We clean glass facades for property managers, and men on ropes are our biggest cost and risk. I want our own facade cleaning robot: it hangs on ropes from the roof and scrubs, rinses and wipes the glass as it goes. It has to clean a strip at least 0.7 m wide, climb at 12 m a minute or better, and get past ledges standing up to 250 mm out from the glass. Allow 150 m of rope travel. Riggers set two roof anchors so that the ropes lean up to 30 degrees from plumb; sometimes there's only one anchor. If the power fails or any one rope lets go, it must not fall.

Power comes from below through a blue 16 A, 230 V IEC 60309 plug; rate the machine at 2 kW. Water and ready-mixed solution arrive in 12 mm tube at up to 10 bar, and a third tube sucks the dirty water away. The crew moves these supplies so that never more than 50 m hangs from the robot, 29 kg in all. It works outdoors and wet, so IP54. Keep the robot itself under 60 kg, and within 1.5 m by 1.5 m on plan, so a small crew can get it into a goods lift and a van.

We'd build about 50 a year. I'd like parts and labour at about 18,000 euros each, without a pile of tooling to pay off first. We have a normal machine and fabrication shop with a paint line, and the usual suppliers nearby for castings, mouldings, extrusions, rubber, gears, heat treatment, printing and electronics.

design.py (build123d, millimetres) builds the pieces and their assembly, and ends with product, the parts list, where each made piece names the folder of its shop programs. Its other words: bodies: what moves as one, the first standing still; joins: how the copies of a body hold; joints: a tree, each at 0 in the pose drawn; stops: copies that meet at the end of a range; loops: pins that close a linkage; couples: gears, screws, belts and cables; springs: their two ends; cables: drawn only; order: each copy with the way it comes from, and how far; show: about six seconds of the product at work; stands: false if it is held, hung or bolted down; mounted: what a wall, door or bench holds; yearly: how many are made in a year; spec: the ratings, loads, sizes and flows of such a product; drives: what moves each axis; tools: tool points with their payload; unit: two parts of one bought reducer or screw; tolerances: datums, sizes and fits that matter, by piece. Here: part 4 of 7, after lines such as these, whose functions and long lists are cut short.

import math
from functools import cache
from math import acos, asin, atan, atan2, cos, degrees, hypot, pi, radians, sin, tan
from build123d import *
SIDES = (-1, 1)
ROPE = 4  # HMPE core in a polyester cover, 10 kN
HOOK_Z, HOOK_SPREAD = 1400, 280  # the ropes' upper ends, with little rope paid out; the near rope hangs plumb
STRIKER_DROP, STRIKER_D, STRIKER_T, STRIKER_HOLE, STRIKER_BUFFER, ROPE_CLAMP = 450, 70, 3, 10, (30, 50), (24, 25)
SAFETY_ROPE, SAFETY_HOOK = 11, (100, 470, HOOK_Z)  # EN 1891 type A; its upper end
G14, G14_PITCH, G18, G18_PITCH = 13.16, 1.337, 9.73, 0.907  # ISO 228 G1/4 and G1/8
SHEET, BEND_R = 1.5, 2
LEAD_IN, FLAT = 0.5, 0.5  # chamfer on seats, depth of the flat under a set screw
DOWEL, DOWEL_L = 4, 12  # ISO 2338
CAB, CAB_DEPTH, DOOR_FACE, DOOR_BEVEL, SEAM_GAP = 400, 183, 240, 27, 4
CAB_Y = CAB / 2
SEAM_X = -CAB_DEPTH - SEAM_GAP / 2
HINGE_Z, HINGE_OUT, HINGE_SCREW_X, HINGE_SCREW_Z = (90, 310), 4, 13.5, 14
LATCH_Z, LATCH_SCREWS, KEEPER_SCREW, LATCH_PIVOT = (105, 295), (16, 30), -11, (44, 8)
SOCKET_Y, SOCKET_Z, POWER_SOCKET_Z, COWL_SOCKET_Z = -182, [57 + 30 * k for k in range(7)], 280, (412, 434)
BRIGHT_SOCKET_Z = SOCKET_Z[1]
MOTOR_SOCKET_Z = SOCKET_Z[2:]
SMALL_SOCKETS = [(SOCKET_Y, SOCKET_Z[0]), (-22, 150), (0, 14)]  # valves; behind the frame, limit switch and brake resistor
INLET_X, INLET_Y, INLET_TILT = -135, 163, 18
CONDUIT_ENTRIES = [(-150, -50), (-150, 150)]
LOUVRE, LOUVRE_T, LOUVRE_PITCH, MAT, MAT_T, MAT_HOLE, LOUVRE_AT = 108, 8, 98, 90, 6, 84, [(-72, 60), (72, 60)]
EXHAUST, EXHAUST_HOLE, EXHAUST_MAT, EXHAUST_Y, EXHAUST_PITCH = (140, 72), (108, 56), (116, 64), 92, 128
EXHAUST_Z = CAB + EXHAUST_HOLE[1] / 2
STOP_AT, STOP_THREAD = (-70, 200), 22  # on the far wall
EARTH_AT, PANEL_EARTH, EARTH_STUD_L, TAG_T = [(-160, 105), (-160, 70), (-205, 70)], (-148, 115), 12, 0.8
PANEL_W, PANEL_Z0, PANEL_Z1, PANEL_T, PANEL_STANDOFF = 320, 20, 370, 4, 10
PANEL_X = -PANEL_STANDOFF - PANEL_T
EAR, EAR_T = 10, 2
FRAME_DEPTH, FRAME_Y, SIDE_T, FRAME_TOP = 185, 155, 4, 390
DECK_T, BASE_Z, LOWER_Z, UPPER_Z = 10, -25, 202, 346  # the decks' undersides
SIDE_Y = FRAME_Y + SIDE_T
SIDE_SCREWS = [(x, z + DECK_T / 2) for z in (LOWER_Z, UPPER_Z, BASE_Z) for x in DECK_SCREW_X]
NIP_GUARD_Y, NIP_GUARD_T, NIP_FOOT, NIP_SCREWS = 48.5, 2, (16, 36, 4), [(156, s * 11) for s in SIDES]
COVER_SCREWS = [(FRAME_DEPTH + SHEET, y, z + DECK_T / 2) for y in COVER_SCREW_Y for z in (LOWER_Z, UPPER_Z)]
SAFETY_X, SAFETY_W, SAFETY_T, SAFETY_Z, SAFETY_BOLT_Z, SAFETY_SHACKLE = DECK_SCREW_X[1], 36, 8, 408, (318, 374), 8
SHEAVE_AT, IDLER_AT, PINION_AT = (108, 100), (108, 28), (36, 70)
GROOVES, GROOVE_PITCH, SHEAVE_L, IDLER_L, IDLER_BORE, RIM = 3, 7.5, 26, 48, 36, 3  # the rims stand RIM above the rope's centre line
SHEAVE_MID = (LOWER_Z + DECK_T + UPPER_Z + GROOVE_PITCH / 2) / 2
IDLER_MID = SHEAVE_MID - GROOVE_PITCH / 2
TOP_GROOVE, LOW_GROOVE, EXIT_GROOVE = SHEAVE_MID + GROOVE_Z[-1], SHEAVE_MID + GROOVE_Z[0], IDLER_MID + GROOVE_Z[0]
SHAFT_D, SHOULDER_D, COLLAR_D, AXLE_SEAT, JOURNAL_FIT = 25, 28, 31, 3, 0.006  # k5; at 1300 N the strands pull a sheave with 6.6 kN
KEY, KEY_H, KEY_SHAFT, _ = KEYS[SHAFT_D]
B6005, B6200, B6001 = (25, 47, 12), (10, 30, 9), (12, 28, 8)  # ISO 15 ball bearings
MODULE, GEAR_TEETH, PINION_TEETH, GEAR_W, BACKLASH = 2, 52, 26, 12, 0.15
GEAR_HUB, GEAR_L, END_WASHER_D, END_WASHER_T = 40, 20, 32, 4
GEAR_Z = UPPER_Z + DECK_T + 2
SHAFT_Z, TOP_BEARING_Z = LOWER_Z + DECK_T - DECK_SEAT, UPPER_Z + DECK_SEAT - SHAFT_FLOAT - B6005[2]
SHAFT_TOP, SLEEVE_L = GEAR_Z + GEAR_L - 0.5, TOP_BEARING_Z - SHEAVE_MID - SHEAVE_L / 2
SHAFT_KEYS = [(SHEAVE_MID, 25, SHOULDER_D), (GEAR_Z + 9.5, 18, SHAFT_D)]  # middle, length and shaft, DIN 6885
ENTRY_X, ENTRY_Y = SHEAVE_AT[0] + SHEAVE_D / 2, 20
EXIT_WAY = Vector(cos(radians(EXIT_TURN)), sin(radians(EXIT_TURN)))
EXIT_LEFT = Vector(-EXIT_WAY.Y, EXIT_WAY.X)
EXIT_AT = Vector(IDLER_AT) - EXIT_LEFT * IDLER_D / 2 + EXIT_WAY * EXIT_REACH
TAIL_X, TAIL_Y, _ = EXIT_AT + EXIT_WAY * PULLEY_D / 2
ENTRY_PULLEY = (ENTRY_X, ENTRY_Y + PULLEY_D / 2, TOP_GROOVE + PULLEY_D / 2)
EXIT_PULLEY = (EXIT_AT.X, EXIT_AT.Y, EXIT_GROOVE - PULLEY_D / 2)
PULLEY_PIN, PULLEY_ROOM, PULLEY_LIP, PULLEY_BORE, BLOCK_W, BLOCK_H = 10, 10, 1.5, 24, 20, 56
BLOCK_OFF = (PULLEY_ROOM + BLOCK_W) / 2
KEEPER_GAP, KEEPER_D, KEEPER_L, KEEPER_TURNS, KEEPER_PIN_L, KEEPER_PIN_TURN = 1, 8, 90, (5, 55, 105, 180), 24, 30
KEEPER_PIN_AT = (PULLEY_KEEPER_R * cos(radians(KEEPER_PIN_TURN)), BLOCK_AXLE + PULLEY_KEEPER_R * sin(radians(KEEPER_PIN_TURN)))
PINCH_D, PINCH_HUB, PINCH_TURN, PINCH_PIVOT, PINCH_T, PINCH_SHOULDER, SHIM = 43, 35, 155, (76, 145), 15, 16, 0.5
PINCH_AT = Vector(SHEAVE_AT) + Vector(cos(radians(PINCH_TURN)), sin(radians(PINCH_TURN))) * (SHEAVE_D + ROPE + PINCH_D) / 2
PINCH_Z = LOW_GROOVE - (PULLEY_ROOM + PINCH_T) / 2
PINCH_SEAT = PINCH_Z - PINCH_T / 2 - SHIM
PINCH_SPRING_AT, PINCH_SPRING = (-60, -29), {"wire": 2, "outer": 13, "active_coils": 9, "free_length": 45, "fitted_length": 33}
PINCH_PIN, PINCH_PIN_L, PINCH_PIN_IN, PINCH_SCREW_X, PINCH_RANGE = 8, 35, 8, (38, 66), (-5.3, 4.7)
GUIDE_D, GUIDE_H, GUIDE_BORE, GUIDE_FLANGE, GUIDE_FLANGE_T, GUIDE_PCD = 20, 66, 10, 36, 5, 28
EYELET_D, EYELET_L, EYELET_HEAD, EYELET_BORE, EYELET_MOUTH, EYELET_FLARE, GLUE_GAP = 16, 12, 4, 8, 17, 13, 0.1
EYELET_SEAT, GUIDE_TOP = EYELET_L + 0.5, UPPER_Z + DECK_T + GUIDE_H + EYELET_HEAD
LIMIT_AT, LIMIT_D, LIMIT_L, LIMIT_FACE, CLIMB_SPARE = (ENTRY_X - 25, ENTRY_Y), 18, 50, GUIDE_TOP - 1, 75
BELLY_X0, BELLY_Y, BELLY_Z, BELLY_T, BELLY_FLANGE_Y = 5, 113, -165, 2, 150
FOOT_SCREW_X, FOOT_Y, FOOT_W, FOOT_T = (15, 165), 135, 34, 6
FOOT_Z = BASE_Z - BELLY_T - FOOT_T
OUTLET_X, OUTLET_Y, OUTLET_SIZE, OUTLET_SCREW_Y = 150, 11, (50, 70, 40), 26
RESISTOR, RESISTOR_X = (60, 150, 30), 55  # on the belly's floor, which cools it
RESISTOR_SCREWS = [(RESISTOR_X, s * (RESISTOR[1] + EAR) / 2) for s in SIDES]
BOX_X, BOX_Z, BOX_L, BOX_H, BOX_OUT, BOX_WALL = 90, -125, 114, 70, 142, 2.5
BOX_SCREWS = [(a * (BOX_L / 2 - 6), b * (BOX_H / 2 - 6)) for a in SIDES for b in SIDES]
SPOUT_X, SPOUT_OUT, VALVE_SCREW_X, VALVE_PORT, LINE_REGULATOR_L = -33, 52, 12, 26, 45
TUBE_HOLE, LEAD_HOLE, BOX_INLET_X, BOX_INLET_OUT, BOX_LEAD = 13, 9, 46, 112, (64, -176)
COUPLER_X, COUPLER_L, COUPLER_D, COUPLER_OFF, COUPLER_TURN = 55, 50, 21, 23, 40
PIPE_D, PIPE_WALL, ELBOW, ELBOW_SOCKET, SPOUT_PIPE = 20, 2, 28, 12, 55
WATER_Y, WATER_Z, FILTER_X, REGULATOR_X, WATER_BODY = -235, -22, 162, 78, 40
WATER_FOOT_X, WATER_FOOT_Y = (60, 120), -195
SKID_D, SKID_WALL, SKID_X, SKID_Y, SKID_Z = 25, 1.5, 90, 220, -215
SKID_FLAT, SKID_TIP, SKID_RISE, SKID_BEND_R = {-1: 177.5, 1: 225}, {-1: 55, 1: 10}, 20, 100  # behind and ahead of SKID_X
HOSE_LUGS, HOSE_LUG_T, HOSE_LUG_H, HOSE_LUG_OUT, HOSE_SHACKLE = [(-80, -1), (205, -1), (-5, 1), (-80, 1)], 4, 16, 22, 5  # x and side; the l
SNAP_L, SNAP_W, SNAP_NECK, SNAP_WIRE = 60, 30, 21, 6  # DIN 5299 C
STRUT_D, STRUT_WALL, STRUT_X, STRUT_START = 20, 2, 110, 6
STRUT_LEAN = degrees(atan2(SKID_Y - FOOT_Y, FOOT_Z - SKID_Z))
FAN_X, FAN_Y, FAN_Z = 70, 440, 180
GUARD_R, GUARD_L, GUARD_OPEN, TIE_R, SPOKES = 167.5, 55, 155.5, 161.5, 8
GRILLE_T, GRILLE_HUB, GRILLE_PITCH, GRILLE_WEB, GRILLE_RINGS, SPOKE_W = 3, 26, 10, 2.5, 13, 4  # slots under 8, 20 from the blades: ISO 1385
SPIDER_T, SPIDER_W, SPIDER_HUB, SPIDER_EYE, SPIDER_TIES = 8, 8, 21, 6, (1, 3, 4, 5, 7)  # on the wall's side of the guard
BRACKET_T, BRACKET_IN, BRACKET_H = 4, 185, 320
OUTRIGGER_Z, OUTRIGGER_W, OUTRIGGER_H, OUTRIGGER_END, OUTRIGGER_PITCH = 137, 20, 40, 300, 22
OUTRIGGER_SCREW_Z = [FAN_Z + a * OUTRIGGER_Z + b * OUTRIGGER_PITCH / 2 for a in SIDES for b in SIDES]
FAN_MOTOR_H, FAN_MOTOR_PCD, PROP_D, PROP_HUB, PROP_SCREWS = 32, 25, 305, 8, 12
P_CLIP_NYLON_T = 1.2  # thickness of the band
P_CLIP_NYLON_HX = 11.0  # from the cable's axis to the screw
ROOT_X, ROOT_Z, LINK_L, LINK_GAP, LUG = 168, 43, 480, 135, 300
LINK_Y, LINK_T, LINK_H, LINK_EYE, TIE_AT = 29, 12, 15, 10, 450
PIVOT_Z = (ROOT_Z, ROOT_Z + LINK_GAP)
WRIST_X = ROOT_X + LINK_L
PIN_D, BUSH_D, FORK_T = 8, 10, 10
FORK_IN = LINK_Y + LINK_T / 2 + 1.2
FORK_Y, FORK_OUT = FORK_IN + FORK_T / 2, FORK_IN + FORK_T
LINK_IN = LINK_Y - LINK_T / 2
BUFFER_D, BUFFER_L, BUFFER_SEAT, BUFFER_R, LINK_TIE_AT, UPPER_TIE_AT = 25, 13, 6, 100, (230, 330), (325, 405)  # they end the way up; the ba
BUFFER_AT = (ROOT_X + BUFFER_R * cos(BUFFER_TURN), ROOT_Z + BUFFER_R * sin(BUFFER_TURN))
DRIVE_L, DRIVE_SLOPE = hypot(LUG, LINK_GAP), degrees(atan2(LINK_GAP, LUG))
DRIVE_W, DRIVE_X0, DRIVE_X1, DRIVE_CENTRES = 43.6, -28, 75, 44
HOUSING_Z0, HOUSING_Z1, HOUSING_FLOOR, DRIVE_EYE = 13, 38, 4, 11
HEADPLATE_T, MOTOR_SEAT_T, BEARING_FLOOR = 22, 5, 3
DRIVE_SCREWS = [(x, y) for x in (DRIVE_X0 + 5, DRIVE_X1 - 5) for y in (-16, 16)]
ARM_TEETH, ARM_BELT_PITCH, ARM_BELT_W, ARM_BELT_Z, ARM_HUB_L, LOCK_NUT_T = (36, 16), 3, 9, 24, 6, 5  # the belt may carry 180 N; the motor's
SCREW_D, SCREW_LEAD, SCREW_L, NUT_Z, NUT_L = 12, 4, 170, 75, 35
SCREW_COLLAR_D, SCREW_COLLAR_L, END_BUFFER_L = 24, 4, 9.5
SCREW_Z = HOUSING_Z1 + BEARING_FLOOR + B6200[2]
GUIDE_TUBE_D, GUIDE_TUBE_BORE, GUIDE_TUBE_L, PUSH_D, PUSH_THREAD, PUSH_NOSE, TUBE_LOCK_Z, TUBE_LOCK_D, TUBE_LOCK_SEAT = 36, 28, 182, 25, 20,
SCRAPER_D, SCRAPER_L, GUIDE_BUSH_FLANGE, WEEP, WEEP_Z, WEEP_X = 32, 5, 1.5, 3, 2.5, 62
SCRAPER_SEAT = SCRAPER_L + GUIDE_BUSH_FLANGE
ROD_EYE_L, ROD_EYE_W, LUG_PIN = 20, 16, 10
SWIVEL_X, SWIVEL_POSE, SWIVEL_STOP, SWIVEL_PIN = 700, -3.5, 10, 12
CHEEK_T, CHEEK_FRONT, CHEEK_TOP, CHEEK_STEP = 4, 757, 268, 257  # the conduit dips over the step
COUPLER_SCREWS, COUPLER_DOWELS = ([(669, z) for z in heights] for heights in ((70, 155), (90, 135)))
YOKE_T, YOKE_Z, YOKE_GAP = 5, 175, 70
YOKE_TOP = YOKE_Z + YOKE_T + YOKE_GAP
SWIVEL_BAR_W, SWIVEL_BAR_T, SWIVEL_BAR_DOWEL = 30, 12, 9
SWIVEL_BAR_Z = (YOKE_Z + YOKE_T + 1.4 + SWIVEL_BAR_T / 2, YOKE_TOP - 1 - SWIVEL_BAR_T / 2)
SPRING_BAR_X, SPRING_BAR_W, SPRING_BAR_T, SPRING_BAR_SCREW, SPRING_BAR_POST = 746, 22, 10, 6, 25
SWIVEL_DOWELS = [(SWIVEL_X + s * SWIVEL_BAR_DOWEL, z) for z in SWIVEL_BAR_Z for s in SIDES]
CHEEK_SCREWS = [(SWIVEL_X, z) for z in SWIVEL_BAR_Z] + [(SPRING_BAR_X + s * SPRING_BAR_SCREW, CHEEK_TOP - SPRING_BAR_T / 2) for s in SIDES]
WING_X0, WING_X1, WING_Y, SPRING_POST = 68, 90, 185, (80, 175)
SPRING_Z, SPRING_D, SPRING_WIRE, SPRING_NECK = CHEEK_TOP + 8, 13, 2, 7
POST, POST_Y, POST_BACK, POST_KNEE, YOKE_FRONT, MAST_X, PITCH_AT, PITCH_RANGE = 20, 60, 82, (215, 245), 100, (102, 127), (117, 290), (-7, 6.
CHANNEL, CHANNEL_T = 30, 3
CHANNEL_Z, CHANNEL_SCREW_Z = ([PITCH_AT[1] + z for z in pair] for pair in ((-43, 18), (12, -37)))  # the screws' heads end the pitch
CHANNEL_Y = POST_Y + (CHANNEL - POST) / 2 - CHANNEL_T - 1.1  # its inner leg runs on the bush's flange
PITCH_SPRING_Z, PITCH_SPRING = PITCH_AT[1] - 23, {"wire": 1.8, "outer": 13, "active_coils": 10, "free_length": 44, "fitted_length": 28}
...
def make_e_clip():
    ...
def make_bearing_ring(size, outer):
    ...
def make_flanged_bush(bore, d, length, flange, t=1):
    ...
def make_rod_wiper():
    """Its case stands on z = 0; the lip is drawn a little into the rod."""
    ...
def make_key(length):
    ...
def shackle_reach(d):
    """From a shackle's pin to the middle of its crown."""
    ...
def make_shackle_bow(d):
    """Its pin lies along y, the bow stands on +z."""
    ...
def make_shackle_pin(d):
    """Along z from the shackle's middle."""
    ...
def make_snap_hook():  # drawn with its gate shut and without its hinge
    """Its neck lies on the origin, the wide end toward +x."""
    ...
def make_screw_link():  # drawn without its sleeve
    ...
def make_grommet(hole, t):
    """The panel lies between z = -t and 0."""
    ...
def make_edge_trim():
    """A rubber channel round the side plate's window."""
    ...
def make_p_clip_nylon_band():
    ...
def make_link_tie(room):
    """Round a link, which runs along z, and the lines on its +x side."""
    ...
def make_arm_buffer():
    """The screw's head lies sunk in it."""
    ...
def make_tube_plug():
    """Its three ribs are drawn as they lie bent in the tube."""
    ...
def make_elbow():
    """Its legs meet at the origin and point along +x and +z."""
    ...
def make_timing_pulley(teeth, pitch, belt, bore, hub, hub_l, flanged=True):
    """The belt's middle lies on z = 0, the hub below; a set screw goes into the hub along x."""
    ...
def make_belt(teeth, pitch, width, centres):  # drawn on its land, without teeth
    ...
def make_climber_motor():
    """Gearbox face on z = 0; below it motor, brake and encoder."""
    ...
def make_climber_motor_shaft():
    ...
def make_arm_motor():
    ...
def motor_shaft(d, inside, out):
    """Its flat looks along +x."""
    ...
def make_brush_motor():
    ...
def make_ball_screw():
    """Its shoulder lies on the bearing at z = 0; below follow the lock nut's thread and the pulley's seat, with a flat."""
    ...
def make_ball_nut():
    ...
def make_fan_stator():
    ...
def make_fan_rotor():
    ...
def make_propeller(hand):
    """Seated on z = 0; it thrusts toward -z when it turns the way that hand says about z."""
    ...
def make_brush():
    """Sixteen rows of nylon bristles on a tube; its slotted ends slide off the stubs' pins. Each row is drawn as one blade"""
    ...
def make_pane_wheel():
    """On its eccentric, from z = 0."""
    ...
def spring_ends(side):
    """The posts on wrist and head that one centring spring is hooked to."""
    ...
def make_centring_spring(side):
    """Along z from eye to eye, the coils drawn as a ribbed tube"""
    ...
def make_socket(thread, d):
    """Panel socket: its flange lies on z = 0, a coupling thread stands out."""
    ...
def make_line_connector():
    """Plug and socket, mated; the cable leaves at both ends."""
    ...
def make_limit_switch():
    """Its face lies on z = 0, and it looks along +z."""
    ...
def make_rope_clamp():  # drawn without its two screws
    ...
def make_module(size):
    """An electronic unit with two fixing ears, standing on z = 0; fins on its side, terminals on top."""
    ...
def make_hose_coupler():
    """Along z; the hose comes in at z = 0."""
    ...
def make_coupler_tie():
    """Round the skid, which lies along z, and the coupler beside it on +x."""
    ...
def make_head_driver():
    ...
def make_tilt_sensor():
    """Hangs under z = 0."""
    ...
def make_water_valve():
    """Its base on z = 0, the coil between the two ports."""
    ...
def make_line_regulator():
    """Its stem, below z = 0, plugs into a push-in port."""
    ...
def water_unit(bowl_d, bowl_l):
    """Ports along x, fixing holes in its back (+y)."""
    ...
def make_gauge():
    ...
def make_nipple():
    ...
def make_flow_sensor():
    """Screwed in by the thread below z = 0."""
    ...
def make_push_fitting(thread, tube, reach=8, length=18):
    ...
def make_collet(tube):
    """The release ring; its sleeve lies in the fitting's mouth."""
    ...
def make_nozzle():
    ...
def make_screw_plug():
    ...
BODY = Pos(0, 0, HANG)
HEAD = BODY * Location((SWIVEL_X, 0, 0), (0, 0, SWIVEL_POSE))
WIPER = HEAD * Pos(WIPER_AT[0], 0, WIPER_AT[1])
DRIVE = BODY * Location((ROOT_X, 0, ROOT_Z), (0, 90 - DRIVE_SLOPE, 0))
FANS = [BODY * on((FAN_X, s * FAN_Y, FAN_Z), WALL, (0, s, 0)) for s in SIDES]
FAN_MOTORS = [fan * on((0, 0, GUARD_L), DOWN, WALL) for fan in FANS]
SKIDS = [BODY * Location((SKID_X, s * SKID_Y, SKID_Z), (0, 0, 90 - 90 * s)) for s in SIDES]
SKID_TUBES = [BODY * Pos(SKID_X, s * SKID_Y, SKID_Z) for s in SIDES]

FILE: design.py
LUG_SEATS = [BODY * on((x, s * SKID_Y, SKID_Z), WALL, (0, s, 0)) for x, s in HOSE_LUGS]
HOSE_SHACKLES = [BODY * on((x, s * (SKID_Y + HOSE_LUG_OUT), SKID_Z), DOWN, FAR) for x, s in HOSE_LUGS]
SNAP_AT = shackle_reach(HOSE_SHACKLE) - (HOSE_SHACKLE + SNAP_WIRE) / 2 - 0.05
SAFETY_LUG = BODY * Pos(SAFETY_X, SIDE_Y + SAFETY_T / 2)
LIMITS = [BODY * Pos(x, y, LIMIT_FACE) for x, y in both([LIMIT_AT])]
LATCHES = [BODY * on((SEAM_X, -CAB_Y, z), NEAR, WALL) for z in LATCH_Z]
HINGES = [BODY * on((SEAM_X, CAB_Y, z), FAR, WALL) for z in HINGE_Z]
INLET = BODY * Pos(INLET_X, INLET_Y, 0)
LINKS = [[BODY * Pos(ROOT_X, s * LINK_Y, z) for s in SIDES] for z in PIVOT_Z]
LUG_AT = BODY * Pos(ROOT_X + LUG, 0, PIVOT_Z[1])
BUFFERS = [BODY * on((BUFFER_AT[0], s * FORK_IN, BUFFER_AT[1]), (0, -s, 0)) for s in SIDES]
BOXES = [BODY * Pos(BOX_X, s * BELLY_Y, BOX_Z) for s in SIDES]
SPOUTS = [box * Pos(SPOUT_X, s * SPOUT_OUT, -BOX_H / 2 - 1 - ELBOW) for s, box in zip(SIDES, BOXES)]
SOCKETS = [BODY * on((0, y, z), WALL) for y, z in SMALL_SOCKETS]
MOTOR_SOCKETS = [BODY * on((0, SOCKET_Y, z), WALL) for z in MOTOR_SOCKET_Z]
LOUVRES = [BODY * on((0, y, z), WALL, FAR) for y, z in LOUVRE_AT]
EXHAUSTS = [BODY * on((0, s * EXHAUST_Y, EXHAUST_Z), WALL, FAR) for s in SIDES]
BRIGHT_SOCKET, POWER_SOCKET = (BODY * on((0, SOCKET_Y, z), WALL) for z in (BRIGHT_SOCKET_Z, POWER_SOCKET_Z))
CASE_X = HOOD_X - CASE_DEEP / 2
CASE_SOCKETS = [HEAD * on((CASE_X, y, CASE_Z - CASE_H / 2), DOWN) for y in CASE_SOCKET_Y]
BREATHER = HEAD * on((CASE_X, BREATHER_Y, CASE_Z - CASE_H / 2), DOWN)
CASE_PLUGS = [CASE_SOCKETS[0], CASE_SOCKETS[-1]]  # brush motor and squeegee motor
TILT_PLUG = BODY * Pos(*LINE_PLUG_AT)
PITCH_PINS = [HEAD * on((PITCH_AT[0], s * (CHANNEL_Y - CHANNEL / 2), PITCH_AT[1]), (0, -s, 0), WALL) for s in SIDES]
PITCH_SPRINGS = [HEAD * on((PITCH_SPRING_X, s * POST_Y, PITCH_SPRING_Z), WALL) for s in SIDES]
WHEELS = [HEAD * on((WHEEL_X, s * (END_MID + face * END_T / 2), z), (0, s * face, 0), WALL) for s in SIDES for face, z in zip(SIDES, WHEEL_Z)]  # the lower inside, the upper outside
SPRAY_X = HOOD_X + SHEET + SPRAY / 2
FEEDS = [HEAD * on((HOOD_X, s * FEED_Y, SPRAY_Z), AWAY) for s in SIDES]
STUBS = [HEAD * on((BRUSH_AT[0], s * BRUSH_Y, BRUSH_AT[1]), (0, s, 0), WALL) for s in SIDES]
BRUSH_MOTOR = HEAD * on((BRUSH_MOTOR_AT[0], BULKHEAD_T - BULKHEAD_Y, BRUSH_MOTOR_AT[1]), NEAR, WALL)
BRUSH_PULLEYS = [HEAD * on((x, BRUSH_BELT_Y, z), NEAR, WALL) for x, z in (BRUSH_AT, BRUSH_MOTOR_AT)]
ARM_PULLEYS = [DRIVE * on((x, 0, ARM_BELT_Z), DOWN, FAR) for x in (0, DRIVE_CENTRES)]
WIPER_MOTOR = WIPER * on((0, WIPER_MOUNT_Y + WIPER_MOUNT_T / 2, 0), NEAR, WALL)
FILTER, REGULATOR = (BODY * Pos(x, WATER_Y, WATER_Z) for x in (FILTER_X, REGULATOR_X))
WATER_INLET = FILTER * on((WATER_BODY / 2, 0, 0), WALL)
HOOKS = [(ENTRY_X, y - ENTRY_Y, HOOK_Z) for y in (0, HOOK_SPREAD)]
ROPE_WAYS = [(Vector(hook) - Vector(ENTRY_X, s * ENTRY_Y, GUIDE_TOP)).normalized() for s, hook in zip(SIDES, HOOKS)]
STRIKERS = [BODY * on(Vector(hook) - way * STRIKER_DROP, way, WALL) for hook, way in zip(HOOKS, ROPE_WAYS)]
ROPE_CLAMPS = [striker * Pos(0, 0, STRIKER_T + STRIKER_BUFFER[1]) for striker in STRIKERS]
STOP = BODY * on((STOP_AT[0], CAB_Y, STOP_AT[1]), FAR)
EARTH_STUDS = [BODY * Pos(x, y) for x, y in EARTH_AT] + [BODY * on((-PANEL_STANDOFF, *PANEL_EARTH), AWAY)]
EARTH_PADS = [stud * Pos(0, 0, t) for stud, t in zip(EARTH_STUDS, (SHEET, SHEET, SHEET, PANEL_T))]
TIE_PLACES = [BODY * on((COUPLER_X + COUPLER_L / 2, s * SKID_Y, SKID_Z), WALL, (0, s * cos(radians(COUPLER_TURN)), sin(radians(COUPLER_TURN)))) for s in SIDES]
COUPLERS = [tie * Pos(COUPLER_OFF, 0, -COUPLER_L / 2) for tie in TIE_PLACES]
DRAIN = HEAD * on((*DRAIN_AT, HOOD_Z0 - DRAIN_BOSS_L), DOWN)
MESH = degrees(atan2(PINION_AT[1] - SHEAVE_AT[1], PINION_AT[0] - SHEAVE_AT[0]))  # a gear tooth points at a gap of its pinion
SHEAVES = [BODY * Location((SHEAVE_AT[0], s * SHEAVE_AT[1], 0), (0, 0, s * MESH)) for s in SIDES]
PINIONS = [BODY * Location((PINION_AT[0], s * PINION_AT[1], 0), (0, 0, s * (MESH + 180 + 180 / PINION_TEETH))) for s in SIDES]
IDLERS = [BODY * Pos(IDLER_AT[0], s * IDLER_AT[1], 0) for s in SIDES]
ENTRY_PULLEYS = [BODY * on((ENTRY_PULLEY[0], s * ENTRY_PULLEY[1], ENTRY_PULLEY[2]), AWAY) for s in SIDES]
EXIT_PULLEYS = [BODY * on((EXIT_PULLEY[0], s * EXIT_PULLEY[1], EXIT_PULLEY[2]), (-EXIT_LEFT.X, -s * EXIT_LEFT.Y, 0)) for s in SIDES]
PULLEYS = ENTRY_PULLEYS + EXIT_PULLEYS
PINCHES = [BODY * Pos(PINCH_AT.X, s * PINCH_AT.Y, LOW_GROOVE) for s in SIDES]
ROLLERS = PULLEYS + PINCHES
PINCH_PIVOTS = [BODY * Pos(PINCH_PIVOT[0], s * PINCH_PIVOT[1], PINCH_SEAT) for s in SIDES]
PINCH_LEVERS = [BODY * on((PINCH_PIVOT[0], s * PINCH_PIVOT[1], PINCH_Z), (0, 0, s), WALL) for s in SIDES]
PINCH_SPRINGS = [lever * on((*PINCH_SPRING_AT, 0), FAR) for lever in PINCH_LEVERS]
ENTRY_BLOCKS = [BODY * on((ENTRY_X + BLOCK_OFF, s * ENTRY_PULLEY[1], UPPER_Z), DOWN, (0, -s, 0)) for s in SIDES]
EXIT_BLOCKS = [BODY * on((x, s * y, LOWER_Z + DECK_T), UP, (EXIT_WAY.X, s * EXIT_WAY.Y, 0)) for x, y, _ in [EXIT_AT + EXIT_LEFT * BLOCK_OFF] for s in SIDES]
KEEPER_PINS = [place * on((KEEPER_PIN_AT[0], face * (BLOCK_W / 2 + PULLEY_ROOM - KEEPER_PIN_L), KEEPER_PIN_AT[1]), (0, face, 0))
               for places, way in ((ENTRY_BLOCKS, 1), (EXIT_BLOCKS, -1)) for place, face in zip(places, (-way, way))]
GEAR_TOPS = [p * Pos(0, 0, GEAR_Z + high) for places, high in ((SHEAVES, GEAR_L), (PINIONS, GEAR_W)) for p in places]
CLIPS = [fan * Location((-TIE_R, -P_CLIP_NYLON_HX, GUARD_L + GRILLE_T + SPIDER_T), (0, 0, 90)) for fan in FANS]


def stalk(side):
    """The places of one stalk's foot, lower bars, knuckle, upper bars, ball head and ball stud."""
    (x, z), leans = STALKS[side]
    places, point = [BODY * on((x, side * CAB_Y, z), (0, side, 0), WALL)], Vector(x, side * (CAB_Y + STALK_OUT), z)
    for lean, length in zip(leans, (STALK_L, KNUCKLE_L, STALK_L, BALL_AT)):
        places.append(BODY * Location(point, (-side * lean, 0, 0)))
        point += Vector(0, side * sin(radians(lean)), cos(radians(lean))) * length
    return places + [BODY * Location(point, (0, SENSOR_DIP, 0))]


STALK_FEET, LOWER_BARS, KNUCKLES, UPPER_BARS, BALL_HEADS, BALL_STUDS = zip(*[stalk(s) for s in SIDES])
STALK_JOINTS = LOWER_BARS + KNUCKLES + UPPER_BARS + BALL_HEADS
STALK_GRIP = KNUCKLE_T / 2 + STALK_BAR
SENSORS = [stud * Pos(0, 0, BALL_NECK) for stud in BALL_STUDS]
SENSOR_GLANDS = [sensor * on((-SENSOR_L / 2, 0, SENSOR_H / 2), AWAY) for sensor in SENSORS]
ROOF_GLANDS = [BODY * Pos(x, y, CAB) for x, y in CONDUIT_ENTRIES]


def on_panel(y, z, out=0):
    return BODY * on((PANEL_X - out, y, z), AWAY, NEAR)


def hood_edge(a, b):
    """The middle of the hood's edge at b, with x running on from a."""
    return HEAD * Location((b[0], 0, b[1]), (0, -degrees(atan2(b[1] - a[1], b[0] - a[0])), 0))


def put(part, base, points, way):
    return [base * on(p, way) * part for p in points]


def each(part, places, shift=Location()):
    return [place * shift * part for place in places]


def up(z):
    return Pos(0, 0, z)


if __name__ == "__main__":
    cap, button, hood_middle = make_cap_screw, make_button_screw, inset(HOOD, SHEET / 2)
    clinch = make_clinch_nut()
    yoke_post, outrigger, strut, stalk_bar = make_yoke_post(), make_outrigger(), make_skid_strut(), make_stalk_bar()
    link_bush, swivel_bush = make_flanged_bush(PIN_D, BUSH_D, 10, 15), make_flanged_bush(SWIVEL_PIN, SWIVEL_PIN + 2, 12, 20)
    grille, tie, nozzle, roller_block = make_fan_grille(), sleeve(4, 8, GUARD_L), make_nozzle(), make_roller_block()
    assembly = Compound(children=[
        *put(make_screw_link(), BODY, [*HOOKS, SAFETY_HOOK], UP),  # Rope hook
        *each(make_striker_plate(), STRIKERS),  # Striker plate
        *each(sleeve(ROPE, *STRIKER_BUFFER), STRIKERS, up(STRIKER_T)),  # Striker buffer
        *each(make_rope_clamp(), ROPE_CLAMPS),  # Rope clamp
        # frame
        BODY * up(LOWER_Z) * make_lower_deck(),  # Lower deck-1
        BODY * up(UPPER_Z) * make_upper_deck(),  # Upper deck-1
        BODY * up(BASE_Z) * make_base_deck(),  # Base deck-1
        *each(make_side_plate(), [BODY * Pos(0, s * (FRAME_Y + SIDE_T / 2)) for s in SIDES]),  # Side plate
        *each(make_edge_trim(), [BODY * Pos(0, s * (FRAME_Y + SIDE_T / 2)) for s in SIDES]),  # Edge trim
        *[BODY * on((x, s * SIDE_Y, z), (0, s, 0)) * cap(5, 16) for s in SIDES for x, z in SIDE_SCREWS],  # Deck screw
        BODY * make_gear_cover(),  # Gear cover-1
        *put(button(4, 10), BODY, COVER_SCREWS, WALL),  # Cover screw
        BODY * up(LOWER_Z + DECK_T) * make_nip_guard(),  # Nip guard-1
        *put(button(4, 12), BODY, lifted(NIP_SCREWS, LOWER_Z + DECK_T + NIP_FOOT[2]), UP),  # Nip guard screw
        *each(make_limit_switch(), LIMITS),  # Limit switch
        *each(make_nut(LIMIT_D, 24, 4), [BODY * on((x, y, z), way, FAR) for z, way in ((FRAME_TOP, UP), (FRAME_TOP - SHEET, DOWN)) for x, y in both([LIMIT_AT])]),  # Limit switch nut
        SAFETY_LUG * make_safety_lug(),  # Safety lug-1
        *put(cap(8, 25), SAFETY_LUG, [(0, SAFETY_T / 2, z) for z in SAFETY_BOLT_Z], FAR),  # Safety bolt
        *put(make_nut(8, 13, 6.8, 2.4), BODY, [(SAFETY_X, FRAME_Y, z) for z in SAFETY_BOLT_Z], NEAR),  # Safety nut
        SAFETY_LUG * up(SAFETY_Z) * make_shackle_bow(SAFETY_SHACKLE),  # Safety shackle-1
        SAFETY_LUG * on((0, 0, SAFETY_Z), FAR) * make_shackle_pin(SAFETY_SHACKLE),  # Safety shackle pin-1
        # rope climbers
        *each(make_sheave_shaft(), SHEAVES, up(SHAFT_Z)),  # Sheave shaft
        *each(make_traction_sheave(), SHEAVES, up(SHEAVE_MID)),  # Traction sheave
        *each(make_key(SHAFT_KEYS[0][1]), SHEAVES, on((SHOULDER_D / 2 - KEY_SHAFT, 0, SHAFT_KEYS[0][0]), WALL, UP)),  # Sheave key
        *each(make_key(SHAFT_KEYS[1][1]), SHEAVES, on((SHAFT_D / 2 - KEY_SHAFT, 0, SHAFT_KEYS[1][0]), WALL, UP)),  # Gear key
        *each(make_sheave_sleeve(), SHEAVES, up(TOP_BEARING_Z - SLEEVE_L)),  # Sheave sleeve
        *each(make_bearing_ring(B6005, False), [p * up(z) for z in (SHAFT_Z, TOP_BEARING_Z) for p in SHEAVES]),  # Sheave bearing inner
        *each(make_bearing_ring(B6005, True), [p * up(z) for z in (SHAFT_Z, TOP_BEARING_Z) for p in SHEAVES]),  # Sheave bearing outer
        *each(make_gear_spacer(), SHEAVES, up(TOP_BEARING_Z + B6005[2])),  # Gear spacer
        *each(make_sheave_gear(), SHEAVES, up(GEAR_Z)),  # Sheave gear
        *each(make_climber_pinion(), PINIONS, up(GEAR_Z)),  # Climber pinion
        *each(make_gear_washer(), GEAR_TOPS),  # Gear washer
        *each(button(5, 16), GEAR_TOPS, up(END_WASHER_T)),  # Gear screw
        *each(make_climber_motor(), [BODY * Pos(x, y, UPPER_Z) for x, y in both([PINION_AT])]),  # Climber motor
        *each(make_climber_motor_shaft(), PINIONS, up(UPPER_Z)),  # Climber motor shaft
        *put(cap(5, 14), BODY, lifted(GEARBOX_SCREWS, UPPER_Z + DECK_T - 5), UP),  # Gearbox screw
        *each(make_idler_axle(), IDLERS, up(LOWER_Z + DECK_T)),  # Idler axle
        *each(make_idler_sheave(), IDLERS, up(IDLER_MID)),  # Idler sheave
        *each(make_idler_spacer(), IDLERS, up(IDLER_MID - IDLER_L / 2 + B6005[2])),  # Idler spacer
        *each(make_idler_sleeve(), IDLERS, up(IDLER_MID + IDLER_L / 2)),  # Idler sleeve
        *each(make_bearing_ring(B6005, False), [p * on((0, 0, IDLER_MID + s * IDLER_L / 2), (0, 0, -s)) for s in SIDES for p in IDLERS]),  # Idler bearing inner
        *each(make_bearing_ring(B6005, True), [p * on((0, 0, IDLER_MID + s * IDLER_L / 2), (0, 0, -s)) for s in SIDES for p in IDLERS]),  # Idler bearing outer
        *put(cap(5, 20), BODY, lifted(LOWER_DECK_SCREWS, LOWER_Z), DOWN),  # Lower deck screw
        *put(cap(5, 20), BODY, lifted(both([IDLER_AT]), UPPER_Z + DECK_T), UP),  # Upper deck screw
        *each(make_pulley_block(), ENTRY_BLOCKS + EXIT_BLOCKS),  # Pulley block
        *put(cap(5, 14), BODY, lifted(ENTRY_SCREWS, UPPER_Z + DECK_T - 5), UP),  # Entry block screw
        *each(make_dowel(DOWEL, KEEPER_PIN_L), KEEPER_PINS),  # Keeper pin
        *put(sleeve(5, KEEPER_D, KEEPER_L), BODY, lifted(KEEPERS, UPPER_Z), DOWN),  # Keeper bar
        *put(cap(5, 14), BODY, lifted(KEEPERS, UPPER_Z + DECK_T - 5), UP),  # Keeper bar screw
        BODY * Pos(0, -PINCH_PIVOT[1]) * make_near_pinch_block(),  # Near pinch block-1
        BODY * Pos(0, PINCH_PIVOT[1]) * make_far_pinch_block(),  # Far pinch block-1
        *each(make_pinch_lever(), PINCH_LEVERS),  # Pinch lever
        *each(sleeve(PULLEY_PIN, 16, SHIM), PINCH_PIVOTS),  # Pinch shim
        *each(make_shoulder_screw(PULLEY_PIN, PINCH_SHOULDER), PINCH_PIVOTS, up(PINCH_SHOULDER)),  # Pinch pivot
        *each(make_dowel(PINCH_PIN, PINCH_PIN_L), PINCH_SPRINGS, up(-PINCH_PIN_IN)),  # Pinch pin
        *each(make_pinch_spring(), PINCH_SPRINGS),  # Pinch spring
        *each(make_pinch_roller(), PINCHES),  # Pinch roller
        *each(make_guide_pulley(), PULLEYS),  # Guide pulley
        *each(make_bearing_ring(B6200, False), ROLLERS, up(-B6200[2] / 2)),  # Pulley bearing inner
        *each(make_bearing_ring(B6200, True), ROLLERS, up(-B6200[2] / 2)),  # Pulley bearing outer
        *each(sleeve(PULLEY_PIN, 16, SHIM), [p * up(z) for z in (-PULLEY_ROOM / 2, B6200[2] / 2) for p in ROLLERS]),  # Pulley shim
        *each(make_shoulder_screw(PULLEY_PIN, PULLEY_ROOM), ROLLERS, up(PULLEY_ROOM / 2)),  # Pulley screw
        *put(make_rope_guide(), BODY, lifted(both([(ENTRY_X, ENTRY_Y)]), UPPER_Z + DECK_T), UP),  # Rope guide
        *put(make_guide_eyelet(), BODY, lifted(both([(ENTRY_X, ENTRY_Y)]), GUIDE_TOP - EYELET_HEAD), UP),  # Guide eyelet
        *put(cap(4, 12), BODY, lifted(GUIDE_SCREWS, UPPER_Z + DECK_T + GUIDE_FLANGE_T), UP),  # Guide screw
        *each(make_fairlead(), [BODY * on((x, s * y, z), way) for x, y, z, way in (
            (TAIL_X, TAIL_Y, BASE_Z + DECK_T, UP), (OUTLET_X, OUTLET_Y, BELLY_Z, UP), (OUTLET_X, OUTLET_Y, BELLY_Z - OUTLET_SIZE[2], DOWN)) for s in SIDES]),  # Fairlead
        # underside
        BODY * make_belly(),  # Belly-1
        BODY * Pos(BELLY_X0, 0) * make_belly_back(),  # Belly back-1
        BODY * Pos(OUTLET_X, 0, BELLY_Z) * make_rope_outlet(),  # Rope outlet-1
        *put(cap(4, 14), BODY, lifted(both([(OUTLET_X, OUTLET_SCREW_Y)]), BELLY_Z + BELLY_T), UP),  # Outlet screw
        BODY * Pos(RESISTOR_X, 0, BELLY_Z + BELLY_T) * make_module(RESISTOR),  # Brake resistor-1
        *put(button(4, 12), BODY, lifted(RESISTOR_SCREWS, BELLY_Z), DOWN),  # Resistor screw
        *put(make_nut(4, 7, 3.2, 1.8), BODY, lifted(RESISTOR_SCREWS, BELLY_Z + BELLY_T + EAR_T), UP),  # Resistor nut
        BOXES[0] * make_near_valve_box(),  # Near valve box-1
        BOXES[1] * make_far_valve_box(),  # Far valve box-1
        *[box * on((x, -s * BELLY_T, z), (0, -s, 0)) * make_tapping_screw(4.2) for s, box in zip(SIDES, BOXES) for x, z in BOX_SCREWS],  # Box screw
        *each(make_water_valve(), [box * on((0, 0, 0), (0, s, 0), WALL) for s, box in zip(SIDES, BOXES)]),  # Water valve
        *[box * on((a * VALVE_SCREW_X, -s * BELLY_T, 0), (0, -s, 0)) * button(4, 10) for s, box in zip(SIDES, BOXES) for a in SIDES],  # Valve screw
        BOXES[1] * on((-SPOUT_X, VALVE_PORT, 0), FAR) * make_line_regulator(),  # Solution regulator-1
        *each(make_grommet(TUBE_HOLE, BOX_WALL), [BODY * Pos(BOX_INLET_X, WATER_Y, BOX_Z + BOX_H / 2), BOXES[1] * on((BOX_L / 2, BOX_INLET_OUT, 0), WALL)]),  # Tube grommet
        *each(make_grommet(LEAD_HOLE, BELLY_T), [box * on((0, 0, 24), (0, s, 0)) for s, box in zip(SIDES, BOXES)]),  # Belly grommet
        BODY * Pos(*BOX_LEAD, BOX_Z + BOX_H / 2) * make_grommet(LEAD_HOLE, BOX_WALL),  # Box grommet-1
        *each(make_elbow(), SPOUTS + [HEAD * on((CONDUIT_X, CONDUIT_Y, CONDUIT_Z), FAR, WALL)]),  # Elbow
        *each(make_spout_pipe(), SPOUTS, on((ELBOW - ELBOW_SOCKET, 0, 0), WALL)),  # Spout pipe
        BODY * make_regulator_bracket(),  # Regulator bracket-1
        *put(make_tapping_screw(4.2), BODY, [(x, WATER_FOOT_Y, BOX_Z + BOX_H / 2 + BELLY_T) for x in WATER_FOOT_X], UP),  # Regulator foot screw
        FILTER * water_unit(34, 34),  # Water filter-1
        REGULATOR * water_unit(38, 40),  # Pressure regulator-1
        *[unit * on((s * 12, WATER_BODY / 2 + BELLY_T, 12), FAR) * button(4, 10) for unit in (REGULATOR, FILTER) for s in SIDES],  # Regulator screw
        *each(make_gauge(), [REGULATOR, FILTER], on((0, -WATER_BODY / 2, 6), NEAR)),  # Gauge
        *each(sleeve(0.5, 36, 2), [REGULATOR, FILTER], on((0, -WATER_BODY / 2 - 21, 6), NEAR)),  # Gauge dial
        REGULATOR * on((WATER_BODY / 2, 0, 0), WALL) * make_nipple(),  # Nipple-1
        REGULATOR * on((-WATER_BODY / 2, 0, 0), AWAY, UP) * make_flow_sensor(),  # Flow sensor-1
        WATER_INLET * make_push_fitting(G14, 12),  # Inlet fitting-1

        WATER_INLET * up(18) * make_collet(12),  # Inlet collet-1
        *each(make_coupler_tie(), TIE_PLACES),  # Coupler tie
        *each(make_hose_coupler(), COUPLERS),  # Hose coupler
        *each(make_collet(12), COUPLERS, on((0, 0, 0), DOWN)),  # Coupler collet
        *each(make_skid(), SKID_TUBES),  # Skid
        *each(make_hose_lug(), LUG_SEATS),  # Hose lug
        *each(make_shackle_bow(HOSE_SHACKLE), HOSE_SHACKLES),  # Hose shackle
        *each(make_shackle_pin(HOSE_SHACKLE), HOSE_SHACKLES, on((0, 0, 0), FAR)),  # Hose shackle pin
        *each(make_snap_hook(), HOSE_SHACKLES, on((0, 0, SNAP_AT), FAR, UP)),  # Snap hook
        *[skid * Location((a * STRUT_X, 0, 0), (STRUT_LEAN, 0, 0)) * strut for skid in SKIDS for a in SIDES],  # Skid strut
        *each(make_foot_bar(), SKIDS, Pos(0, FOOT_Y - SKID_Y, FOOT_Z - SKID_Z)),  # Foot bar
        *each(make_tube_plug(), [skid * on(skid_end(s)[0] + skid_end(s)[1] * SKID_TIP[s], skid_end(s)[1]) for skid in SKID_TUBES for s in SIDES]),  # Skid plug
        *put(cap(6, 16), BODY, lifted(both([(x, FOOT_Y - 3) for x in FOOT_SCREW_X]), FOOT_Z), DOWN),  # Foot screw
        # fans
        *[BODY * Location((FAN_X, s * SIDE_Y, FAN_Z + a * OUTRIGGER_Z), (90 - 90 * s, 0, 0)) * outrigger for s in SIDES for a in SIDES],  # Outrigger
        *[BODY * on((FAN_X + OUTRIGGER_W / 2, s * FRAME_Y, z), (0, -s, 0)) * cap(6, 20) for s in SIDES for z in OUTRIGGER_SCREW_Z],  # Outrigger screw
        *each(make_fan_bracket(), FANS),  # Fan bracket
        *[screw for fan in FANS for screw in put(button(5, 16), fan, lifted(BRACKET_SCREWS, -BRACKET_T), DOWN)],  # Bracket screw
        *each(make_guard_ring(), FANS),  # Guard ring
        *[fan * up(z) * grille for z in (GUARD_L, -BRACKET_T - GRILLE_T) for fan in FANS],  # Fan grille
        *each(make_motor_spider(), FANS, up(GUARD_L + GRILLE_T)),  # Motor spider
        *[fan * Pos(x, y) * tie for fan in FANS for x, y in TIES],  # Guard tie
        *[screw for fan in FANS for screw in put(button(4, 20), fan, lifted(TIES, -BRACKET_T - GRILLE_T), DOWN)],  # Front grille screw
        *each(make_p_clip_nylon_band(), CLIPS),  # Lead clip
        *[fan * Pos(x, y, GUARD_L + GRILLE_T + SPIDER_T * (k in SPIDER_TIES) + (2 * P_CLIP_NYLON_T + 0.2) * (k == SPOKES // 2)) * button(4, 20) for fan in FANS for k, (x, y) in enumerate(TIES)],  # Rear grille screw
        *each(make_fan_stator(), FAN_MOTORS),  # Fan stator
        *each(make_fan_rotor(), FAN_MOTORS),  # Fan rotor
        *[screw for motor in FAN_MOTORS for screw in put(cap(3, 16), motor, lifted(ring_of(FAN_MOTOR_PCD, 4), -GRILLE_T - SPIDER_T), DOWN)],  # Fan motor screw
        FAN_MOTORS[0] * up(FAN_MOTOR_H) * make_propeller(1),  # Near propeller-1
        FAN_MOTORS[1] * up(FAN_MOTOR_H) * make_propeller(-1),  # Far propeller-1
        *[screw for motor in FAN_MOTORS for screw in put(cap(3, 12), motor, lifted(ring_of(PROP_SCREWS, 2, 90), FAN_MOTOR_H + PROP_HUB), UP)],  # Propeller screw
        # arm
        *each(make_root_plate(), [BODY * Pos(0, s * FORK_Y) for s in SIDES]),  # Root plate
        *put(cap(5, 20), BODY, lifted(ROOT_SCREWS, LOWER_Z + DECK_T), UP),  # Root top screw
        *put(cap(5, 20), BODY, lifted(ROOT_SCREWS, BASE_Z), DOWN),  # Root foot screw
        *put(make_dowel(DOWEL, DOWEL_L), BODY, lifted(ROOT_DOWELS, LOWER_Z - DOWEL_L / 2), UP),  # Root dowel
        *each(make_arm_buffer(), BUFFERS),  # Arm buffer
        *each(cap(6, 16), BUFFERS, up(BUFFER_SEAT)),  # Buffer screw
        *each(make_lower_link(), LINKS[0]),  # Lower link
        *each(make_upper_link(), LINKS[1]),  # Upper link
        *each(make_link_tie(8), [LINKS[0][0] * on((x, 0, 0), WALL, NEAR) for x in LINK_TIE_AT]),  # Near link tie
        *each(make_link_tie(5), [LINKS[0][1] * on((x, 0, 0), WALL, FAR) for x in LINK_TIE_AT]),  # Far link tie
        *each(make_link_tie(0), [LINKS[1][1] * on((x, 0, 0), WALL, FAR) for x in UPPER_TIE_AT]),  # Upper link tie
        *[bar * on((x, s * LINK_T / 2, 0), (0, s, 0)) * link_bush for pair in LINKS for s, bar in zip(SIDES, pair) for x in (0, LINK_L)],  # Link bush
        *each(make_cross_pin(), [BODY * Pos(ROOT_X + TIE_AT, 0, ROOT_Z), LUG_AT], on((0, 0, 0), FAR)),  # Cross pin
        *[bar * on((x, s * LINK_T / 2, 0), (0, s, 0)) * button(5, 25) for pair, x in zip(LINKS, (TIE_AT, LUG)) for s, bar in zip(SIDES, pair)],  # Link screw
        *each(make_lug_spacer(), [LUG_AT * on((0, s * LINK_IN, 0), (0, -s, 0)) for s in SIDES]),  # Lug spacer
        *put(make_link_pin(), BODY, [(x, -FORK_OUT, z) for x in (ROOT_X, WRIST_X) for z in PIVOT_Z], NEAR),  # Link pin
        *each(make_e_clip(), [BODY * on((x, FORK_OUT + 0.25, z), FAR, AWAY) for x in (ROOT_X, WRIST_X) for z in PIVOT_Z]),  # Pin clip
        # arm drive
        DRIVE * make_drive_housing(),  # Drive housing-1
        *[DRIVE * on((0, s * DRIVE_W / 2, 0), (0, s, 0)) * link_bush for s in SIDES],  # Housing bush
        DRIVE * up(HOUSING_Z1) * make_drive_plate(),  # Drive plate-1
        *put(cap(4, 30), DRIVE, lifted(DRIVE_SCREWS, HOUSING_Z0), DOWN),  # Housing screw
        DRIVE * Pos(DRIVE_CENTRES, 0, HOUSING_Z1 + MOTOR_SEAT_T) * make_arm_motor(),  # Arm motor-1
        DRIVE * on((DRIVE_CENTRES, 0, HOUSING_Z1 + MOTOR_SEAT_T), DOWN, FAR) * motor_shaft(5, 27.9, 24),  # Arm motor shaft-1
        *put(button(3, 10), DRIVE, lifted(ARM_MOTOR_SCREWS, HOUSING_Z1), DOWN),  # Arm motor screw
        DRIVE * up(SCREW_Z) * make_ball_screw(),  # Ball screw-1
        DRIVE * up(SCREW_Z + SCREW_COLLAR_L) * sleeve(SCREW_D, SCREW_COLLAR_D, END_BUFFER_L),  # End buffer-1
        DRIVE * up(SCREW_Z - B6200[2]) * make_bearing_ring(B6200, False),  # Screw bearing inner-1
        DRIVE * up(SCREW_Z - B6200[2]) * make_bearing_ring(B6200, True),  # Screw bearing outer-1
        DRIVE * on((0, 0, SCREW_Z - B6200[2]), DOWN) * sleeve(B6200[0], 16, LOCK_NUT_T),  # Screw lock nut-1
        ARM_PULLEYS[0] * make_timing_pulley(ARM_TEETH[0], ARM_BELT_PITCH, ARM_BELT_W, 8, 16, ARM_HUB_L, flanged=False),  # Screw pulley-1
        ARM_PULLEYS[1] * make_timing_pulley(ARM_TEETH[1], ARM_BELT_PITCH, ARM_BELT_W, 5, 13, ARM_HUB_L),  # Arm motor pulley-1
        *[pulley * on((r - FLAT + 4, 0, -(ARM_BELT_W + ARM_HUB_L) / 2 - 1.5), WALL) * make_set_screw(3, 4) for pulley, r in zip(ARM_PULLEYS, (4, 2.5))],  # Arm pulley screw
        DRIVE * up(ARM_BELT_Z) * make_belt(ARM_TEETH, ARM_BELT_PITCH, ARM_BELT_W, DRIVE_CENTRES),  # Arm belt-1
        DRIVE * up(SCREW_Z) * make_guide_tube(),  # Guide tube-1
        DRIVE * on((TUBE_LOCK_SEAT - GUIDE_TUBE_D / 2 - 10, 0, SCREW_Z + TUBE_LOCK_Z), AWAY) * make_set_screw(5, 10),  # Tube lock screw-1
        DRIVE * up(SCREW_Z + GUIDE_TUBE_L - SCRAPER_SEAT) * make_flanged_bush(PUSH_D, GUIDE_TUBE_BORE, 16.5, 31, GUIDE_BUSH_FLANGE),  # Guide bush-1
        DRIVE * up(SCREW_Z + GUIDE_TUBE_L - SCRAPER_L) * make_rod_wiper(),  # Rod wiper-1
        DRIVE * up(NUT_Z) * make_ball_nut(),  # Ball nut-1
        DRIVE * up(NUT_Z + NUT_L) * make_push_tube(),  # Push tube-1
        DRIVE * up(DRIVE_L) * make_rod_eye(),  # Rod eye-1
        *[LUG_AT * on((0, s * ROD_EYE_W / 2, 0), (0, s, 0)) * make_flanged_bush(LUG_PIN, LUG_PIN + 2, 7, 18) for s in SIDES],  # Eye bush
        # wrist
        *each(make_wrist_coupler(), [BODY * Pos(WRIST_X, s * FORK_Y) for s in SIDES]),  # Wrist coupler
        *each(make_wrist_cheek(), [BODY * Pos(0, s * (FORK_OUT + CHEEK_T / 2)) for s in SIDES]),  # Wrist cheek
        *[BODY * on((x, s * (FORK_OUT + CHEEK_T), z), (0, s, 0)) * cap(5, 12) for s in SIDES for x, z in COUPLER_SCREWS],  # Coupler screw
        *[BODY * on((x, s * (FORK_OUT + CHEEK_T), z), (0, s, 0)) * cap(4, 12) for s in SIDES for x, z in CHEEK_SCREWS],  # Cheek screw
        *[BODY * on((x, s * (FORK_OUT + CHEEK_T), z), (0, -s, 0)) * make_dowel(DOWEL, DOWEL_L) for s in SIDES for x, z in COUPLER_DOWELS],  # Coupler dowel
        *[BODY * on((x, s * (FORK_OUT + CHEEK_T), z), (0, -s, 0)) * make_dowel(DOWEL, DOWEL_L) for s in SIDES for x, z in SWIVEL_DOWELS],  # Swivel dowel
        TILT_PLUG * make_line_connector(),  # Line connector-1
        *each(make_swivel_bar(), [BODY * Pos(SWIVEL_X, 0, z) for z in SWIVEL_BAR_Z]),  # Swivel bar
        *[BODY * on((SWIVEL_X, 0, z + s * SWIVEL_BAR_T / 2), (0, 0, s)) * swivel_bush for s, z in zip(SIDES, SWIVEL_BAR_Z)],  # Swivel bush
        BODY * Pos(SPRING_BAR_X, 0, CHEEK_TOP) * make_spring_bar(),  # Spring bar-1
        *put(make_short_spring_post(), BODY, lifted(both([(SPRING_BAR_X, SPRING_BAR_POST)]), CHEEK_TOP), UP),  # Short spring post
        *put(cap(4, 20), BODY, lifted(both([(SPRING_BAR_X, SPRING_BAR_POST)]), SPRING_Z + 2.5), UP),  # Short post screw
        *[BODY * Pos(end) * up(1.5) * sleeve(4.3, 12, 1) for s in SIDES for end in spring_ends(s)],  # Spring washer
        BODY * on(spring_ends(-1)[0], spring_ends(-1)[1] - spring_ends(-1)[0], UP) * make_centring_spring(-1),  # Near spring-1
        BODY * on(spring_ends(1)[0], spring_ends(1)[1] - spring_ends(1)[0], UP) * make_centring_spring(1),  # Far spring-1
        # head
        HEAD * up(YOKE_TOP - YOKE_GAP / 2) * make_swivel_pin(),  # Swivel pin-1
        *each(make_yoke_plate(), [HEAD * up(z) for z in (YOKE_Z, YOKE_TOP)]),  # Yoke plate
        *[HEAD * on((0, 0, z), way) * button(6, 16) for z, way in ((YOKE_Z, DOWN), (YOKE_TOP + YOKE_T, UP))],  # Swivel screw
        *[HEAD * Pos(0, s * POST_Y) * yoke_post for s in SIDES],  # Yoke post
        *[screw for z, way in ((YOKE_Z, DOWN), (YOKE_TOP + YOKE_T, UP)) for screw in put(cap(5, 16), HEAD, lifted(POST_SCREWS, z), way)],  # Yoke screw
        *put(make_long_spring_post(), HEAD, lifted(both([SPRING_POST]), YOKE_TOP + YOKE_T), UP),  # Long spring post
        *put(cap(4, 30), HEAD, lifted(both([SPRING_POST]), SPRING_Z + 2.5), UP),  # Long post screw
        HEAD * Pos(*TILT_AT, YOKE_Z) * make_tilt_sensor(),  # Tilt sensor-1
        *put(cap(4, 12), HEAD, lifted(TILT_SCREWS, YOKE_Z + YOKE_T), UP),  # Tilt screw
        HEAD * make_hood(),  # Hood-1
        *each(make_hood_stiffener(), [HEAD * Pos(HOOD_X + SHEET, s * CHANNEL_Y) for s in SIDES]),  # Hood stiffener
        *each(make_pitch_bracket(), [HEAD * Location((0, s * CHANNEL_Y, sum(CHANNEL_Z) / 2), (90, 0, 0)) for s in SIDES]),  # Pitch bracket
        *put(cap(5, 10), HEAD, [(HOOD_X - CHANNEL_T, s * CHANNEL_Y, CHANNEL_SCREW_Z[0]) for s in SIDES], AWAY),  # Bracket top screw
        *put(button(5, 10), HEAD, [(HOOD_X - CHANNEL_T, s * CHANNEL_Y, CHANNEL_SCREW_Z[1]) for s in SIDES], AWAY),  # Bracket foot screw
        *put(cap(4, 10), HEAD, [(HOOD_X - CHANNEL_T, s * CHANNEL_Y, PITCH_SPRING_Z) for s in SIDES], AWAY),  # Spring seat screw
        *each(make_pitch_spring(), PITCH_SPRINGS),  # Pitch spring
        *[HEAD * on((PITCH_AT[0], s * POST_Y + a * POST / 2, PITCH_AT[1]), (0, a, 0)) * link_bush for s in SIDES for a in SIDES],  # Pitch bush
        *each(make_pitch_pin(), PITCH_PINS),  # Pitch pin
        *each(make_e_clip(), PITCH_PINS, on((0, 0, -CHANNEL - 0.25), DOWN, WALL)),  # Pitch clip
        HEAD * Pos(0, -HEAD_Y) * make_near_end_band(),  # Near end band-1
        HEAD * Pos(0, HEAD_Y) * make_far_end_band(),  # Far end band-1
        HEAD * make_belt_cover(),  # Belt cover-1
        *put(clinch, HEAD, [(HOOD_X + SHEET, *place) for place in BELT_COVER_SCREWS], WALL),  # Belt cover nut
        *put(button(4, 6), HEAD, [(HOOD_X - SHEET, *place) for place in BELT_COVER_SCREWS], AWAY),  # Belt cover screw
        *each(make_pane_wheel(), WHEELS),  # Pane wheel
        *each(make_wheel_eccentric(), WHEELS),  # Wheel eccentric
        *each(make_hexagon_screw(5, 20, 8, 3.5), WHEELS, Pos(-WHEEL_THROW, 0, WHEEL_ROOM + ECCENTRIC_HEAD_T)),  # Wheel screw
        HEAD * Pos(0, -HEAD_Y) * make_near_end_plate(),  # Near end plate-1
        HEAD * Pos(0, HEAD_Y) * make_far_end_plate(),  # Far end plate-1
        *put(button(4, 12), HEAD, lifted(both([(x, END_MID) for x in HOOD_SCREWS_TOP]), HOOD_Z1 + SHEET), UP),  # End top screw
        *put(button(4, 12), HEAD, [(HOOD_X - SHEET, s * END_MID, z) for s in SIDES for z in HOOD_SCREWS_BACK], AWAY),  # End back screw
        *each(make_bulkhead(), [HEAD * Pos(0, s * (BULKHEAD_Y - BULKHEAD_T / 2)) for s in SIDES]),  # Bulkhead
        *each(make_gutter_seal(), [HEAD * Pos(0, s * (BULKHEAD_Y + SEAL_T / 2)) for s in SIDES]),  # Gutter seal
        *[HEAD * on((x, s * BULKHEAD_Y, z), (0, s, 0)) * make_nut(4, 7, HEAD_Y - END_T - BULKHEAD_Y) for s in SIDES for x, z in END_SCREWS],  # Bulkhead standoff
        *[HEAD * on((x, s * HEAD_Y, z), (0, s, 0)) * button(4, 20) for s in SIDES for x, z in END_SCREWS],  # End face screw
        *[HEAD * on((x, s * (BULKHEAD_Y - BULKHEAD_T), z), (0, -s, 0)) * button(4, 10) for s in SIDES for x, z in END_SCREWS],  # Bulkhead screw
        HEAD * on((BRUSH_AT[0], 0, BRUSH_AT[1]), FAR, WALL) * make_brush(),  # Brush-1
        *each(make_brush_stub(), STUBS),  # Brush stub
        *each(sleeve(2.4, 4, 40), STUBS, on((-20, 0, -8), WALL)),  # Brush pin
        *each(make_bearing_ring(B6001, False), STUBS, up(BRUSH_BEARING_AT)),  # Brush bearing inner
        *each(make_bearing_ring(B6001, True), STUBS, up(BRUSH_BEARING_AT)),  # Brush bearing outer
        BRUSH_MOTOR * make_brush_motor(),  # Brush motor-1
        BRUSH_MOTOR * motor_shaft(8, 19.9, 28),  # Brush motor shaft-1
        *put(button(3, 8), BRUSH_MOTOR, lifted(ring_of(BRUSH_MOTOR_PCD, 4), BULKHEAD_T), UP),  # Brush motor screw
        BRUSH_PULLEYS[0] * make_timing_pulley(BRUSH_TEETH[0], BRUSH_BELT_PITCH, BRUSH_BELT_W, STUB_SEAT, 24, BRUSH_HUB_L),  # Brush pulley-1
        BRUSH_PULLEYS[1] * make_timing_pulley(BRUSH_TEETH[1], BRUSH_BELT_PITCH, BRUSH_BELT_W, 8, 16, BRUSH_HUB_L),  # Brush motor pulley-1
        *[pulley * on((r - FLAT + 4, 0, -BRUSH_SET_SCREW), WALL) * make_set_screw(3, 4) for pulley, r in zip(BRUSH_PULLEYS, (STUB_SEAT / 2, 4))],  # Brush pulley screw
        BRUSH_PULLEYS[0] * Rot(0, 0, 135) * make_belt(BRUSH_TEETH, BRUSH_BELT_PITCH, BRUSH_BELT_W, BRUSH_CENTRES),  # Brush belt-1
        HEAD * Pos(SPRAY_X, 0, SPRAY_Z) * make_spray_rail(),  # Spray rail-1
        *[HEAD * Pos(SPRAY_X, y, SPRAY_Z + SPRAY / 2) * nozzle for y in NOZZLE_Y],  # Nozzle
        *each(make_screw_plug(), [HEAD * on((SPRAY_X, s * SPRAY_Y, SPRAY_Z), (0, s, 0)) for s in SIDES]),  # Rail plug
        *each(make_push_fitting(G18, 8, 6.5, FEED_L), FEEDS),  # Feed valve
        *each(make_collet(8), FEEDS, up(FEED_L)),  # Feed collet
        DRAIN * up(-DRAIN_BOSS_L) * make_drain_boss(),  # Drain boss-1
        DRAIN * make_push_fitting(G18, 8, 6.5),  # Drain fitting-1
        DRAIN * up(18) * make_collet(8),  # Drain collet-1
        *each(make_splash_lip(), [hood_edge(*hood_middle[-2:]), hood_edge(*hood_middle[1::-1])]),  # Splash lip
        *each(make_side_skirt(), [HEAD * Pos(0, s * (HEAD_Y + SKIRT_T / 2)) for s in SIDES]),  # Side skirt
        *each(sleeve(4.3, 8, SKIRT_GRIP), [HEAD * on((ROLLER_SCREW_X, s * HEAD_Y, z), (0, s, 0)) for s in SIDES for z in ROLLER_BLOCK_Z]),  # Skirt spacer
        *[HEAD * Location((ROLLER_X, s * ROLLER_Y, z), (90 - 90 * s, 0, 0)) * roller_block for s in SIDES for z in ROLLER_BLOCK_Z],  # Roller block
        *[HEAD * on((ROLLER_SCREW_X, s * (HEAD_Y + SKIRT_GRIP + ROLLER_BLOCK[1] - ROLLER_SINK), z), (0, s, 0)) * button(4, 20) for s in SIDES for z in ROLLER_BLOCK_Z],  # Roller screw
        *each(make_edge_roller(), [HEAD * Pos(ROLLER_X, s * ROLLER_Y, (ROLLER_Z0 + ROLLER_Z1) / 2) for s in SIDES]),  # Edge roller
        HEAD * Pos(CASE_X, CASE_Y, CASE_Z) * make_driver_case(),  # Driver case-1
        *each(make_case_cap(), [HEAD * on((CASE_X, CASE_Y + s * CASE_L / 2, CASE_Z), (0, s, 0), WALL) for s in SIDES]),  # Case cap
        *put(make_tapping_screw(2.9), HEAD, [(CASE_X, CASE_Y + s * (CASE_L - CASE_PLUG) / 2, CASE_Z + CASE_H / 2) for s in SIDES], UP),  # Case cap screw
        *each(make_head_driver(), [HEAD * Pos(HOOD_X - CASE_WALL, y, CASE_Z) for y in DRIVER_Y]),  # Head driver
        *put(button(4, 12), HEAD, [(HOOD_X + SHEET, y, CASE_Z) for y in DRIVER_SCREW_Y], WALL),  # Driver screw
        *put(button(4, 12), HEAD * Pos(SHEET, 0), CASE_SCREWS, WALL),  # Case screw
        *put(make_nut(4, 7, 3.2, 1.8), HEAD * Pos(-CASE_WALL, 0), CASE_SCREWS, AWAY),  # Case nut
        HEAD * on((HOOD_X, *BRUSH_LEAD), AWAY) * make_grommet(LEAD_HOLE, SHEET),  # Hood grommet-1
        *each(make_socket(12, 19), CASE_SOCKETS),  # Case socket
        *each(make_nut(12, 15, 3), CASE_SOCKETS, on((0, 0, -CASE_WALL), DOWN)),  # Case socket nut
